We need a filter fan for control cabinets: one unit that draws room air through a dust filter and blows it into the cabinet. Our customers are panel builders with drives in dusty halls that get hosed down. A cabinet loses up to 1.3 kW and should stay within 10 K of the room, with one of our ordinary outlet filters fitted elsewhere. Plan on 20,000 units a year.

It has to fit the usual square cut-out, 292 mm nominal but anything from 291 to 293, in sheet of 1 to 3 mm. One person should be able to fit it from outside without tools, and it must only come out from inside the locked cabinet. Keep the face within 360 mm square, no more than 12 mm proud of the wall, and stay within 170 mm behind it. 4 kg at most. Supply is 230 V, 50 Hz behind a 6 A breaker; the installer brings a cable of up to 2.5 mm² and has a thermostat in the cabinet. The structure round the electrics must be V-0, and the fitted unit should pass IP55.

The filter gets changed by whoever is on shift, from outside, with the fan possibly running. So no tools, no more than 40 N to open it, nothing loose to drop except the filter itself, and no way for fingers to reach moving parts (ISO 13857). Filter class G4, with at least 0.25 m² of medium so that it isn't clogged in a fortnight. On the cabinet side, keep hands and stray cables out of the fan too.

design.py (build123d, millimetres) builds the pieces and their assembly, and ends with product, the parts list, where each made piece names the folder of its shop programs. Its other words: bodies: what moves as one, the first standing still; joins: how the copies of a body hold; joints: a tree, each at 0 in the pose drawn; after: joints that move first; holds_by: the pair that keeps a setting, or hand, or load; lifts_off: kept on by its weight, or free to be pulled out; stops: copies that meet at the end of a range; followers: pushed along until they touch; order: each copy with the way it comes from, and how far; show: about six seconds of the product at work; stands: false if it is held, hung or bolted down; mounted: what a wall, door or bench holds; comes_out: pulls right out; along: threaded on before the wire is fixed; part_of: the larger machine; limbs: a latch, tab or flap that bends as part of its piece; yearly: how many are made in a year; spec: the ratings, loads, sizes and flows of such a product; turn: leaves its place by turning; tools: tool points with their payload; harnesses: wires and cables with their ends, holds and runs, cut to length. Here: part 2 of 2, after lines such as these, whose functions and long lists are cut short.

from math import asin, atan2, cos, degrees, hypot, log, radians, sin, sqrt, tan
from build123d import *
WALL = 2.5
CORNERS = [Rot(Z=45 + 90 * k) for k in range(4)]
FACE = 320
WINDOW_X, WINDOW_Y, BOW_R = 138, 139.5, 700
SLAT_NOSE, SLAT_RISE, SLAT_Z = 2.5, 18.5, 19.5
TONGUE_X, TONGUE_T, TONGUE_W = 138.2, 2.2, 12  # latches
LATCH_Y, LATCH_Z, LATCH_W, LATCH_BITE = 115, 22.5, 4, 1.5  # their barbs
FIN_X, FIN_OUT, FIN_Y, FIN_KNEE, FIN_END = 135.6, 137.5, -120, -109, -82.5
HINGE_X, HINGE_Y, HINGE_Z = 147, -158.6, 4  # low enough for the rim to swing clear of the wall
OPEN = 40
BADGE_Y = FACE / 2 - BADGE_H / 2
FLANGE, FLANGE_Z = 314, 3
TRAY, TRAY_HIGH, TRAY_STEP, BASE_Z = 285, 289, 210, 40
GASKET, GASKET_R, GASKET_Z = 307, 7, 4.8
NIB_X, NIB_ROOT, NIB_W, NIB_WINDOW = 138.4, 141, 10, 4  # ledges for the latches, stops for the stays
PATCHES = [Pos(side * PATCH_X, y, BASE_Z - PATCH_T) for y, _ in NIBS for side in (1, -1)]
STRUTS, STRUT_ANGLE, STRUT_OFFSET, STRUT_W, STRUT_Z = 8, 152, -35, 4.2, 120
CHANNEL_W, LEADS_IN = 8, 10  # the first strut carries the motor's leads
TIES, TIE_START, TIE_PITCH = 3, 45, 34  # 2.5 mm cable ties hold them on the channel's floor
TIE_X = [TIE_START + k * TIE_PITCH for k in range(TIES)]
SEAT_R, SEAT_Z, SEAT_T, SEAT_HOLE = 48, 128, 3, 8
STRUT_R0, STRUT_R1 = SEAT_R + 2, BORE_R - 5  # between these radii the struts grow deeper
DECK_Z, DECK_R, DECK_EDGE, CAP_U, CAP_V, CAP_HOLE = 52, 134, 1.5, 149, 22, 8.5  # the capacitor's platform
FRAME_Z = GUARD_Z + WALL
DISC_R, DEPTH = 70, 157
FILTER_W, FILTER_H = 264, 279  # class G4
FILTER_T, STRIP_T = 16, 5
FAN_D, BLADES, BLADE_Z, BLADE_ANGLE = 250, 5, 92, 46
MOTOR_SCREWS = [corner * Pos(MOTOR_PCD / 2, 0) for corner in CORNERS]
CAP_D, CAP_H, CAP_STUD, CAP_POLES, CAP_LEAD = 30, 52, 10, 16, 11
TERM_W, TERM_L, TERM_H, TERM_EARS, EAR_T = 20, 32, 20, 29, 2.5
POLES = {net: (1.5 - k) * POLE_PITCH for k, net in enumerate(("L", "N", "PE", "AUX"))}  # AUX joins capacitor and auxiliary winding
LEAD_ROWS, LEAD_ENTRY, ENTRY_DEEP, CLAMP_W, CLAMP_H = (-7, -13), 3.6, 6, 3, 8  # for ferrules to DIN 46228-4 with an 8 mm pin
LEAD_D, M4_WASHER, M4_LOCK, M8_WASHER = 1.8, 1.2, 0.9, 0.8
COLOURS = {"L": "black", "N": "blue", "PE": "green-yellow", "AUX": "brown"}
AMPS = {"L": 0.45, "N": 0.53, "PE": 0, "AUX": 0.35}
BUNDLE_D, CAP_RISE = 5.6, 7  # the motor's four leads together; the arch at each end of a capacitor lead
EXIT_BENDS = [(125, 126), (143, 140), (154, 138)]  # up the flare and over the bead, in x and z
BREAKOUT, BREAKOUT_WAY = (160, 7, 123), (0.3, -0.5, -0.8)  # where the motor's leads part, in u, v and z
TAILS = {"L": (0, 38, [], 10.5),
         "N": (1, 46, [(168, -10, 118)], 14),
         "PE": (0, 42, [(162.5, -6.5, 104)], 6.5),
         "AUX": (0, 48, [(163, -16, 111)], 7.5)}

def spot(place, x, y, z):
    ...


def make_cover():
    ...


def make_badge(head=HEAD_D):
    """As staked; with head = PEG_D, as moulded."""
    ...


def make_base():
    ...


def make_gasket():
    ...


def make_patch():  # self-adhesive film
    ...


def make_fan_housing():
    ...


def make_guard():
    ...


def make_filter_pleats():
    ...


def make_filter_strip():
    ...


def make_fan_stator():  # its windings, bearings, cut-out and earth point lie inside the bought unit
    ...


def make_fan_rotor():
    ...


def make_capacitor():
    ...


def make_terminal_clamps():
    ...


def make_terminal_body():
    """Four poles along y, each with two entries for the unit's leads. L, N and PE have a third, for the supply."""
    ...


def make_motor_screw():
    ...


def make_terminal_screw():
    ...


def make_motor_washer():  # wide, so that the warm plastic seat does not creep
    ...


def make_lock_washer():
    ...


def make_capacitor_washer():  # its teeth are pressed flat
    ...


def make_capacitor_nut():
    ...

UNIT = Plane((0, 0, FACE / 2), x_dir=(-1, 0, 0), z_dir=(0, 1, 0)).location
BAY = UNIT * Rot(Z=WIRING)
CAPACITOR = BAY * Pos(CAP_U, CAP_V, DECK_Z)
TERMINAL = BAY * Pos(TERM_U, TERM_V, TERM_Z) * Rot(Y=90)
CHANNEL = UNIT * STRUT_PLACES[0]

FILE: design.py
if __name__ == "__main__":
    strip, patch, terminal_screw = make_filter_strip(), make_patch(), make_terminal_screw()
    motor_washer, lock_washer, motor_screw = make_motor_washer(), make_lock_washer(), make_motor_screw()
    assembly = Compound(children=[
        UNIT * make_base(),  # Base-1
        UNIT * Pos(Z=GASKET_Z) * make_gasket(),  # Gasket-1
        *[UNIT * place * patch for place in PATCHES],  # Patch
        UNIT * make_cover(),  # Cover-1
        UNIT * Pos(Y=BADGE_Y) * make_badge(),  # Badge-1
        UNIT * Pos(Z=SLAT_Z) * make_filter_pleats(),  # Filter pleats-1
        *[UNIT * Pos(x, 0, SLAT_Z) * Plane.YZ.location * strip for x in (-FILTER_W / 2, FILTER_W / 2 - STRIP_T)],  # Filter strip
        UNIT * make_fan_housing(),  # Fan housing-1
        UNIT * make_guard(),  # Guard-1
        UNIT * make_fan_stator(),  # Fan stator-1
        UNIT * make_fan_rotor(),  # Fan rotor-1
        *[UNIT * place * Pos(Z=SEAT_Z + SEAT_T) * motor_washer for place in MOTOR_SCREWS],  # Motor washer
        *[UNIT * place * Pos(Z=SEAT_Z + SEAT_T + M4_WASHER) * lock_washer for place in MOTOR_SCREWS],  # Lock washer
        *[UNIT * place * Pos(Z=SEAT_Z + SEAT_T + M4_WASHER + M4_LOCK) * motor_screw for place in MOTOR_SCREWS],  # Motor screw
        CAPACITOR * make_capacitor(),  # Capacitor-1
        CAPACITOR * Pos(Z=-WALL) * Rot(X=180) * make_capacitor_washer(),  # Capacitor washer-1
        CAPACITOR * Pos(Z=-WALL - M8_WASHER) * Rot(X=180) * make_capacitor_nut(),  # Capacitor nut-1
        TERMINAL * make_terminal_body(),  # Terminal body-1
        TERMINAL * make_terminal_clamps(),  # Terminal clamps-1
        *[TERMINAL * Pos(0, side * TERM_EARS / 2, EAR_T) * terminal_screw for side in (1, -1)],  # Terminal screw
    ])


def facing(place, *way):
    return spot(Rot(*place.orientation), *way)


def on_floor(x):
    """The middle of the motor's leads, where they lie on the channel's floor."""
    fall = (SEAT_Z - STRUT_Z) * (hypot(x, STRUT_OFFSET) - STRUT_R0) / (STRUT_R1 - STRUT_R0)
    return Vector(x, 0, SEAT_Z + SEAT_T - fall + BUNDLE_D / 2)


def tie(x):
    return {"tie": "Fan housing-1", "at": spot(CHANNEL, *on_floor(x)), "along": facing(CHANNEL, *(on_floor(x + 1) - on_floor(x)))}


def ferrule(net, row):
    """A lead's end, alone in its clamp of the terminal."""
    return {"on": "Terminal clamps-1", "by": "ferrule", "at": spot(TERMINAL, LEAD_ROWS[row], POLES[net], TERM_H - ENTRY_DEEP), "out": OUTWARD, "after": "Terminal screw-2"}


def to_terminal(start, net, row, length, bends, rise):
    """A lead that is bent by hand at points in u, v and z, and last at rise above its entry."""
    return {"via": [start, length, *[spot(BAY, *bend) for bend in bends], spot(TERMINAL, LEAD_ROWS[row], POLES[net], TERM_H + rise), net], "dressed": True}


def capacitor_lead(net, side, length, bend):
    """One of the capacitor's own two leads, from its root to the terminal's rear row."""
    root = Vector(CAP_U + side * CAP_POLES / 2, CAP_V, DECK_Z + CAP_H + CAP_LEAD)
    return {"name": f"Capacitor lead {net}", "after": "Terminal screw-2",
            "ends": {"capacitor": {"on": "Capacitor-1", "by": "lead", "at": spot(BAY, *root), "out": BACK, "pins": {net: spot(BAY, *root)}}, net: ferrule(net, 1)},
            "runs": [to_terminal("capacitor", net, 1, length, [root + (0, 0, CAP_RISE), bend], CAP_RISE)],
            "wires": [[net, f"capacitor.{net}", f"{net}.1", "0.5 mm2 white", AMPS["AUX"]]]}


def limbs(name, x, y0, y1, bend):
    """The cover's two latches or stays, with their inner faces at x. They bend inward to pass a ledge or stop."""
    x0, x1 = x - 0.35, NIB_X + 2
    return [{"name": f"{hand} {name}", "of": "Cover-1", "box": [[low, y0, FLANGE_Z], [high, y1, BASE_Z]], "at": spot(UNIT, side * (x + 1), (y0 + y1) / 2, FLANGE_Z),
             "axis": [0, 0, -side], "range": [0, bend]} for hand, side, low, high in (("right", -1, -x1, -x0), ("left", 1, x0, x1))]


GREY = {"material": "PC-ABS V0", "finish": "#cdd0cc plastic"}
FAN = "axial fan 250 mm, external rotor on ball bearings, 230 V 120 W, 2500 rpm, with thermal cut-out"
SPRING_TERMINAL = "spring terminal block, 4 poles, 2.5 mm2, 450 V, 24 A"
FRONT, BACK = [0, -1, 0], [0, 1, 0]
OUTWARD = facing(TERMINAL, 0, 0, 1)
STRIPS = ["Filter strip-1", "Filter strip-2"]
FOUR = (1, 2, 3, 4)

product = {
    "name": "Enclosure filter fan",
    "yearly": 20000,
    "pieces": {
        "Base": {"folder": "base", **GREY},
        "Gasket": {"folder": "gasket", "material": "foam", "finish": "black rubber"},  # soft polyurethane foam with a closed skin, 15 kPa at 25% squeeze
        "Patch": {"folder": "patch", "material": "PET", "finish": "clear"},
        "Cover": {"folder": "cover", **GREY},
        "Badge": {"folder": "badge", **GREY},
        "Filter pleats": {"folder": "filter_pleats", "material": "felt", "finish": "white felt"},  # polyester nonwoven, as are the strips
        "Filter strip": {"folder": "filter_strip", "material": "felt", "finish": "white felt"},
        "Fan housing": {"folder": "fan_housing", **GREY},
        "Guard": {"folder": "guard", **GREY},
        "Fan stator": {"bought": FAN, "material": "die-cast aluminium", "finish": "black paint", "grams": 950,
                       "threads": [{"male": False, "d": 4, "pitch": 0.7, "from": spot(place, 0, 0, SEAT_Z), "to": spot(place, 0, 0, SEAT_Z - 8)} for place in MOTOR_SCREWS]},
        "Fan rotor": {"bought": FAN, "material": "steel", "finish": "black paint", "grams": 800},
        "Motor washer": {"bought": "large or penny washer M4, 16 x 1.2, zinc steel", "material": "mild steel", "finish": "zinc steel", "grams": 1.76},
        "Lock washer": {"bought": "spring lock washer M4, DIN 127 B, 4.1 x 7.6 x 0.9", "material": "zinc steel", "finish": "zinc steel", "grams": 0.2},
        "Motor screw": {"bought": "ISO7045 M4x12"},
        "Capacitor": {"bought": "motor run capacitor 3 uF 450 V, 30 x 52, leads, M8 stud", "material": "pp filled with film and resin", "finish": "white plastic", "grams": 48,
                      "threads": [{"male": True, "d": 8, "pitch": 1.25, "from": [0, 0, -CAP_STUD], "to": [0, 0, 0]}]},
        "Capacitor washer": {"bought": "toothed washer M8, DIN 6798 A, 8.4 x 15 x 0.8", "material": "zinc steel", "finish": "zinc steel", "grams": 0.7},
        "Capacitor nut": {"bought": "ISO4035 M8"},
        "Terminal body": {"bought": SPRING_TERMINAL, "material": "PA6 V0", "finish": "#e4e4cc plastic", "grams": 10},
        "Terminal clamps": {"bought": SPRING_TERMINAL, "material": "tinned copper", "finish": "tinned", "grams": 8},
        "Terminal screw": {"bought": "TAPPING 2.9x9.5"},
    },
    "bodies": {"frame": ["Base-1"], "cover": ["Cover-1", "Badge-1"], "filter": ["Filter pleats-1", *STRIPS], "rotor": ["Fan rotor-1"]},
    "joins": [["Gasket-1", "Base-1", "glue"], ["Badge-1", "Cover-1", "stake"], ["Fan housing-1", "Base-1", "snap"], ["Guard-1", "Fan housing-1", "snap"],
              *[[strip, "Filter pleats-1", "glue"] for strip in STRIPS], *[[f"Patch-{k}", "Base-1", "glue"] for k in FOUR]],
    "joints": [  # the fan turns one way only, about FRONT, and blows into the cabinet
        {"name": "fan", "type": "hinge", "on": "frame", "moves": "rotor", "at": spot(UNIT, 0, 0, BLADE_Z), "axis": FRONT},
        {"name": "cover", "type": "hinge", "on": "frame", "moves": "cover", "at": spot(UNIT, 0, HINGE_Y, HINGE_Z), "axis": [1, 0, 0], "range": [0, OPEN], "holds_by": ["left latch", "Base-1"]},
        {"name": "filter", "type": "slide", "on": "cover", "moves": "filter", "at": spot(UNIT, 0, 0, SLAT_Z), "axis": [0, 0, 1], "range": [0, FILTER_H], "after": {"cover": OPEN}, "comes_out": True, "lifts_off": True},
    ],
    "limbs": limbs("latch", TONGUE_X - TONGUE_T, LATCH_Y - TONGUE_W, LATCH_Y + TONGUE_W, 5.2) + limbs("stay", FIN_X, -WINDOW_Y, FIN_END + 0.4, 3.3),
    "followers": [{"joint": latch, "between": [latch, "Base-1"], "toward": -1} for latch in ("right latch", "left latch")],
    "stops": [{"joint": "cover", "at": 0, "between": ["Cover-1", "Base-1"]}, {"joint": "cover", "at": OPEN, "between": ["left stay", "Base-1"]}],
    # The supply cable, its tie, the 6 A breaker and the thermostat belong to the cabinet
    "harnesses": [  # the units' own leads, sized for that breaker; they lie inside the locked cabinet, and have no sheath
        {"name": "Motor leads", "after": "Motor screw-4",
         "ends": {"motor": {"on": "Fan stator-1", "by": "lead", "at": spot(CHANNEL, LEADS_IN, 0, SEAT_Z), "out": BACK,
                            "pins": {net: spot(CHANNEL * Pos(LEADS_IN, 0) * corner, 0.3 * BUNDLE_D, 0, SEAT_Z) for net, corner in zip(POLES, CORNERS)}},
                  **{net: ferrule(net, tail[0]) for net, tail in TAILS.items()}},
         "holds": {**{f"tie {k}": tie(x) for k, x in enumerate(TIE_X, 1)}, "breakout": {"at": spot(BAY, *BREAKOUT), "along": facing(BAY, *BREAKOUT_WAY)}},
         "runs": [["motor", 43, spot(CHANNEL, LEADS_IN + 9, 0, SEAT_Z + 10), "tie 1"],
                  {"via": ["tie 1", TIE_PITCH, "tie 2", TIE_PITCH, "tie 3", 60, *[spot(CHANNEL, x, 0, z) for x, z in EXIT_BENDS], "breakout"], "dressed": True},
                  *[to_terminal("breakout", net, *tail) for net, tail in TAILS.items()]],
         "wires": [[net, f"motor.{net}", f"{net}.1", f"0.75 mm2 {COLOURS[net]}", AMPS[net]] for net in POLES]},
        capacitor_lead("L", 1, 46, (154, 1, 117)),
        capacitor_lead("AUX", -1, 65, (155, -19, 116)),
    ],
    "order": [
        {"put": ["Base-1"]},
        {"put": ["Gasket-1"], "from": BACK, "travel": 50},
        {"put": [f"Patch-{k}" for k in FOUR], "from": BACK, "travel": 20},
        {"group": "fan unit", "steps": [
            {"put": ["Fan housing-1"]},
            {"put": ["Fan stator-1", "Fan rotor-1"], "from": FRONT, "travel": 100},  # its leads go ahead of it, through the hole in the seat
            {"put": [f"Motor washer-{k}" for k in FOUR], "from": BACK, "travel": 20},
            {"put": [f"Lock washer-{k}" for k in FOUR], "from": BACK, "travel": 20},
            {"put": [f"Motor screw-{k}" for k in FOUR], "from": BACK, "travel": 30},
            {"put": ["Capacitor-1"], "path": [[0, CAP_STUD + 0.5, 0], [60, 0, 0]]},
            {"put": ["Capacitor washer-1"], "from": FRONT, "travel": 20},
            {"put": ["Capacitor nut-1"], "from": FRONT, "travel": 20},
            {"put": ["Terminal body-1", "Terminal clamps-1"], "from": OUTWARD, "travel": 80},
            {"put": ["Terminal screw-1", "Terminal screw-2"], "from": OUTWARD, "travel": 80},
            {"put": ["Guard-1"], "from": BACK, "travel": 30}]},
        {"put": ["@fan unit"], "from": BACK, "travel": 30},
        {"group": "filter", "steps": [
            {"put": ["Filter pleats-1"]},
            {"put": STRIPS[:1], "from": [1, 0, 0], "travel": 20},
            {"put": STRIPS[1:], "from": [-1, 0, 0], "travel": 20}]},
        {"group": "cover", "steps": [
            {"put": ["Cover-1"]},
            {"put": ["Badge-1"], "from": FRONT, "travel": 10},
            {"put": ["@filter"], "from": [0, 0, 1], "travel": FACE}]},
        # The cover is hooked on lying level; as it swings up, its stays snap over their stops.
        {"put": ["@cover"], "turn": {"at": spot(UNIT, 0, HINGE_Y, HINGE_Z), "axis": [1, 0, 0], "angle": 90}, "from": FRONT, "travel": 30},
    ],
    "show": [{"move": {"fan": 1440}, "seconds": 2, "steady": True}, {"move": {"cover": OPEN}, "seconds": 1}, {"move": {"filter": 180}, "seconds": 1},
             {"move": {"filter": 0}, "seconds": 1}, {"move": {"cover": 0}, "seconds": 1}],
    "stands": False,
    "mounted": ["Base-1"],
    "part_of": "control cabinet",
    "spec": {"size": [FACE, DEPTH + 2, FACE], "grams": 3400, "volts": 230, "amps": 0.53, "hz": 50, "watts": 120, "watts_lost": 70, "ka": 1.5, "cooling": "AF", "ip": "IP55",
             "mates": [["Base-1", "cutout 292"]],
             "swap": {"pull": FRONT, "grip": "Base-1", "release": "latch", "live": False, "tools": True},  # a screwdriver presses the four wings in from inside
             "flows": [{"of": "air", "bar": 0.002, "in": spot(UNIT, 0, 3, 2), "out": spot(UNIT, 95, 40, FRAME_Z)}]},
}
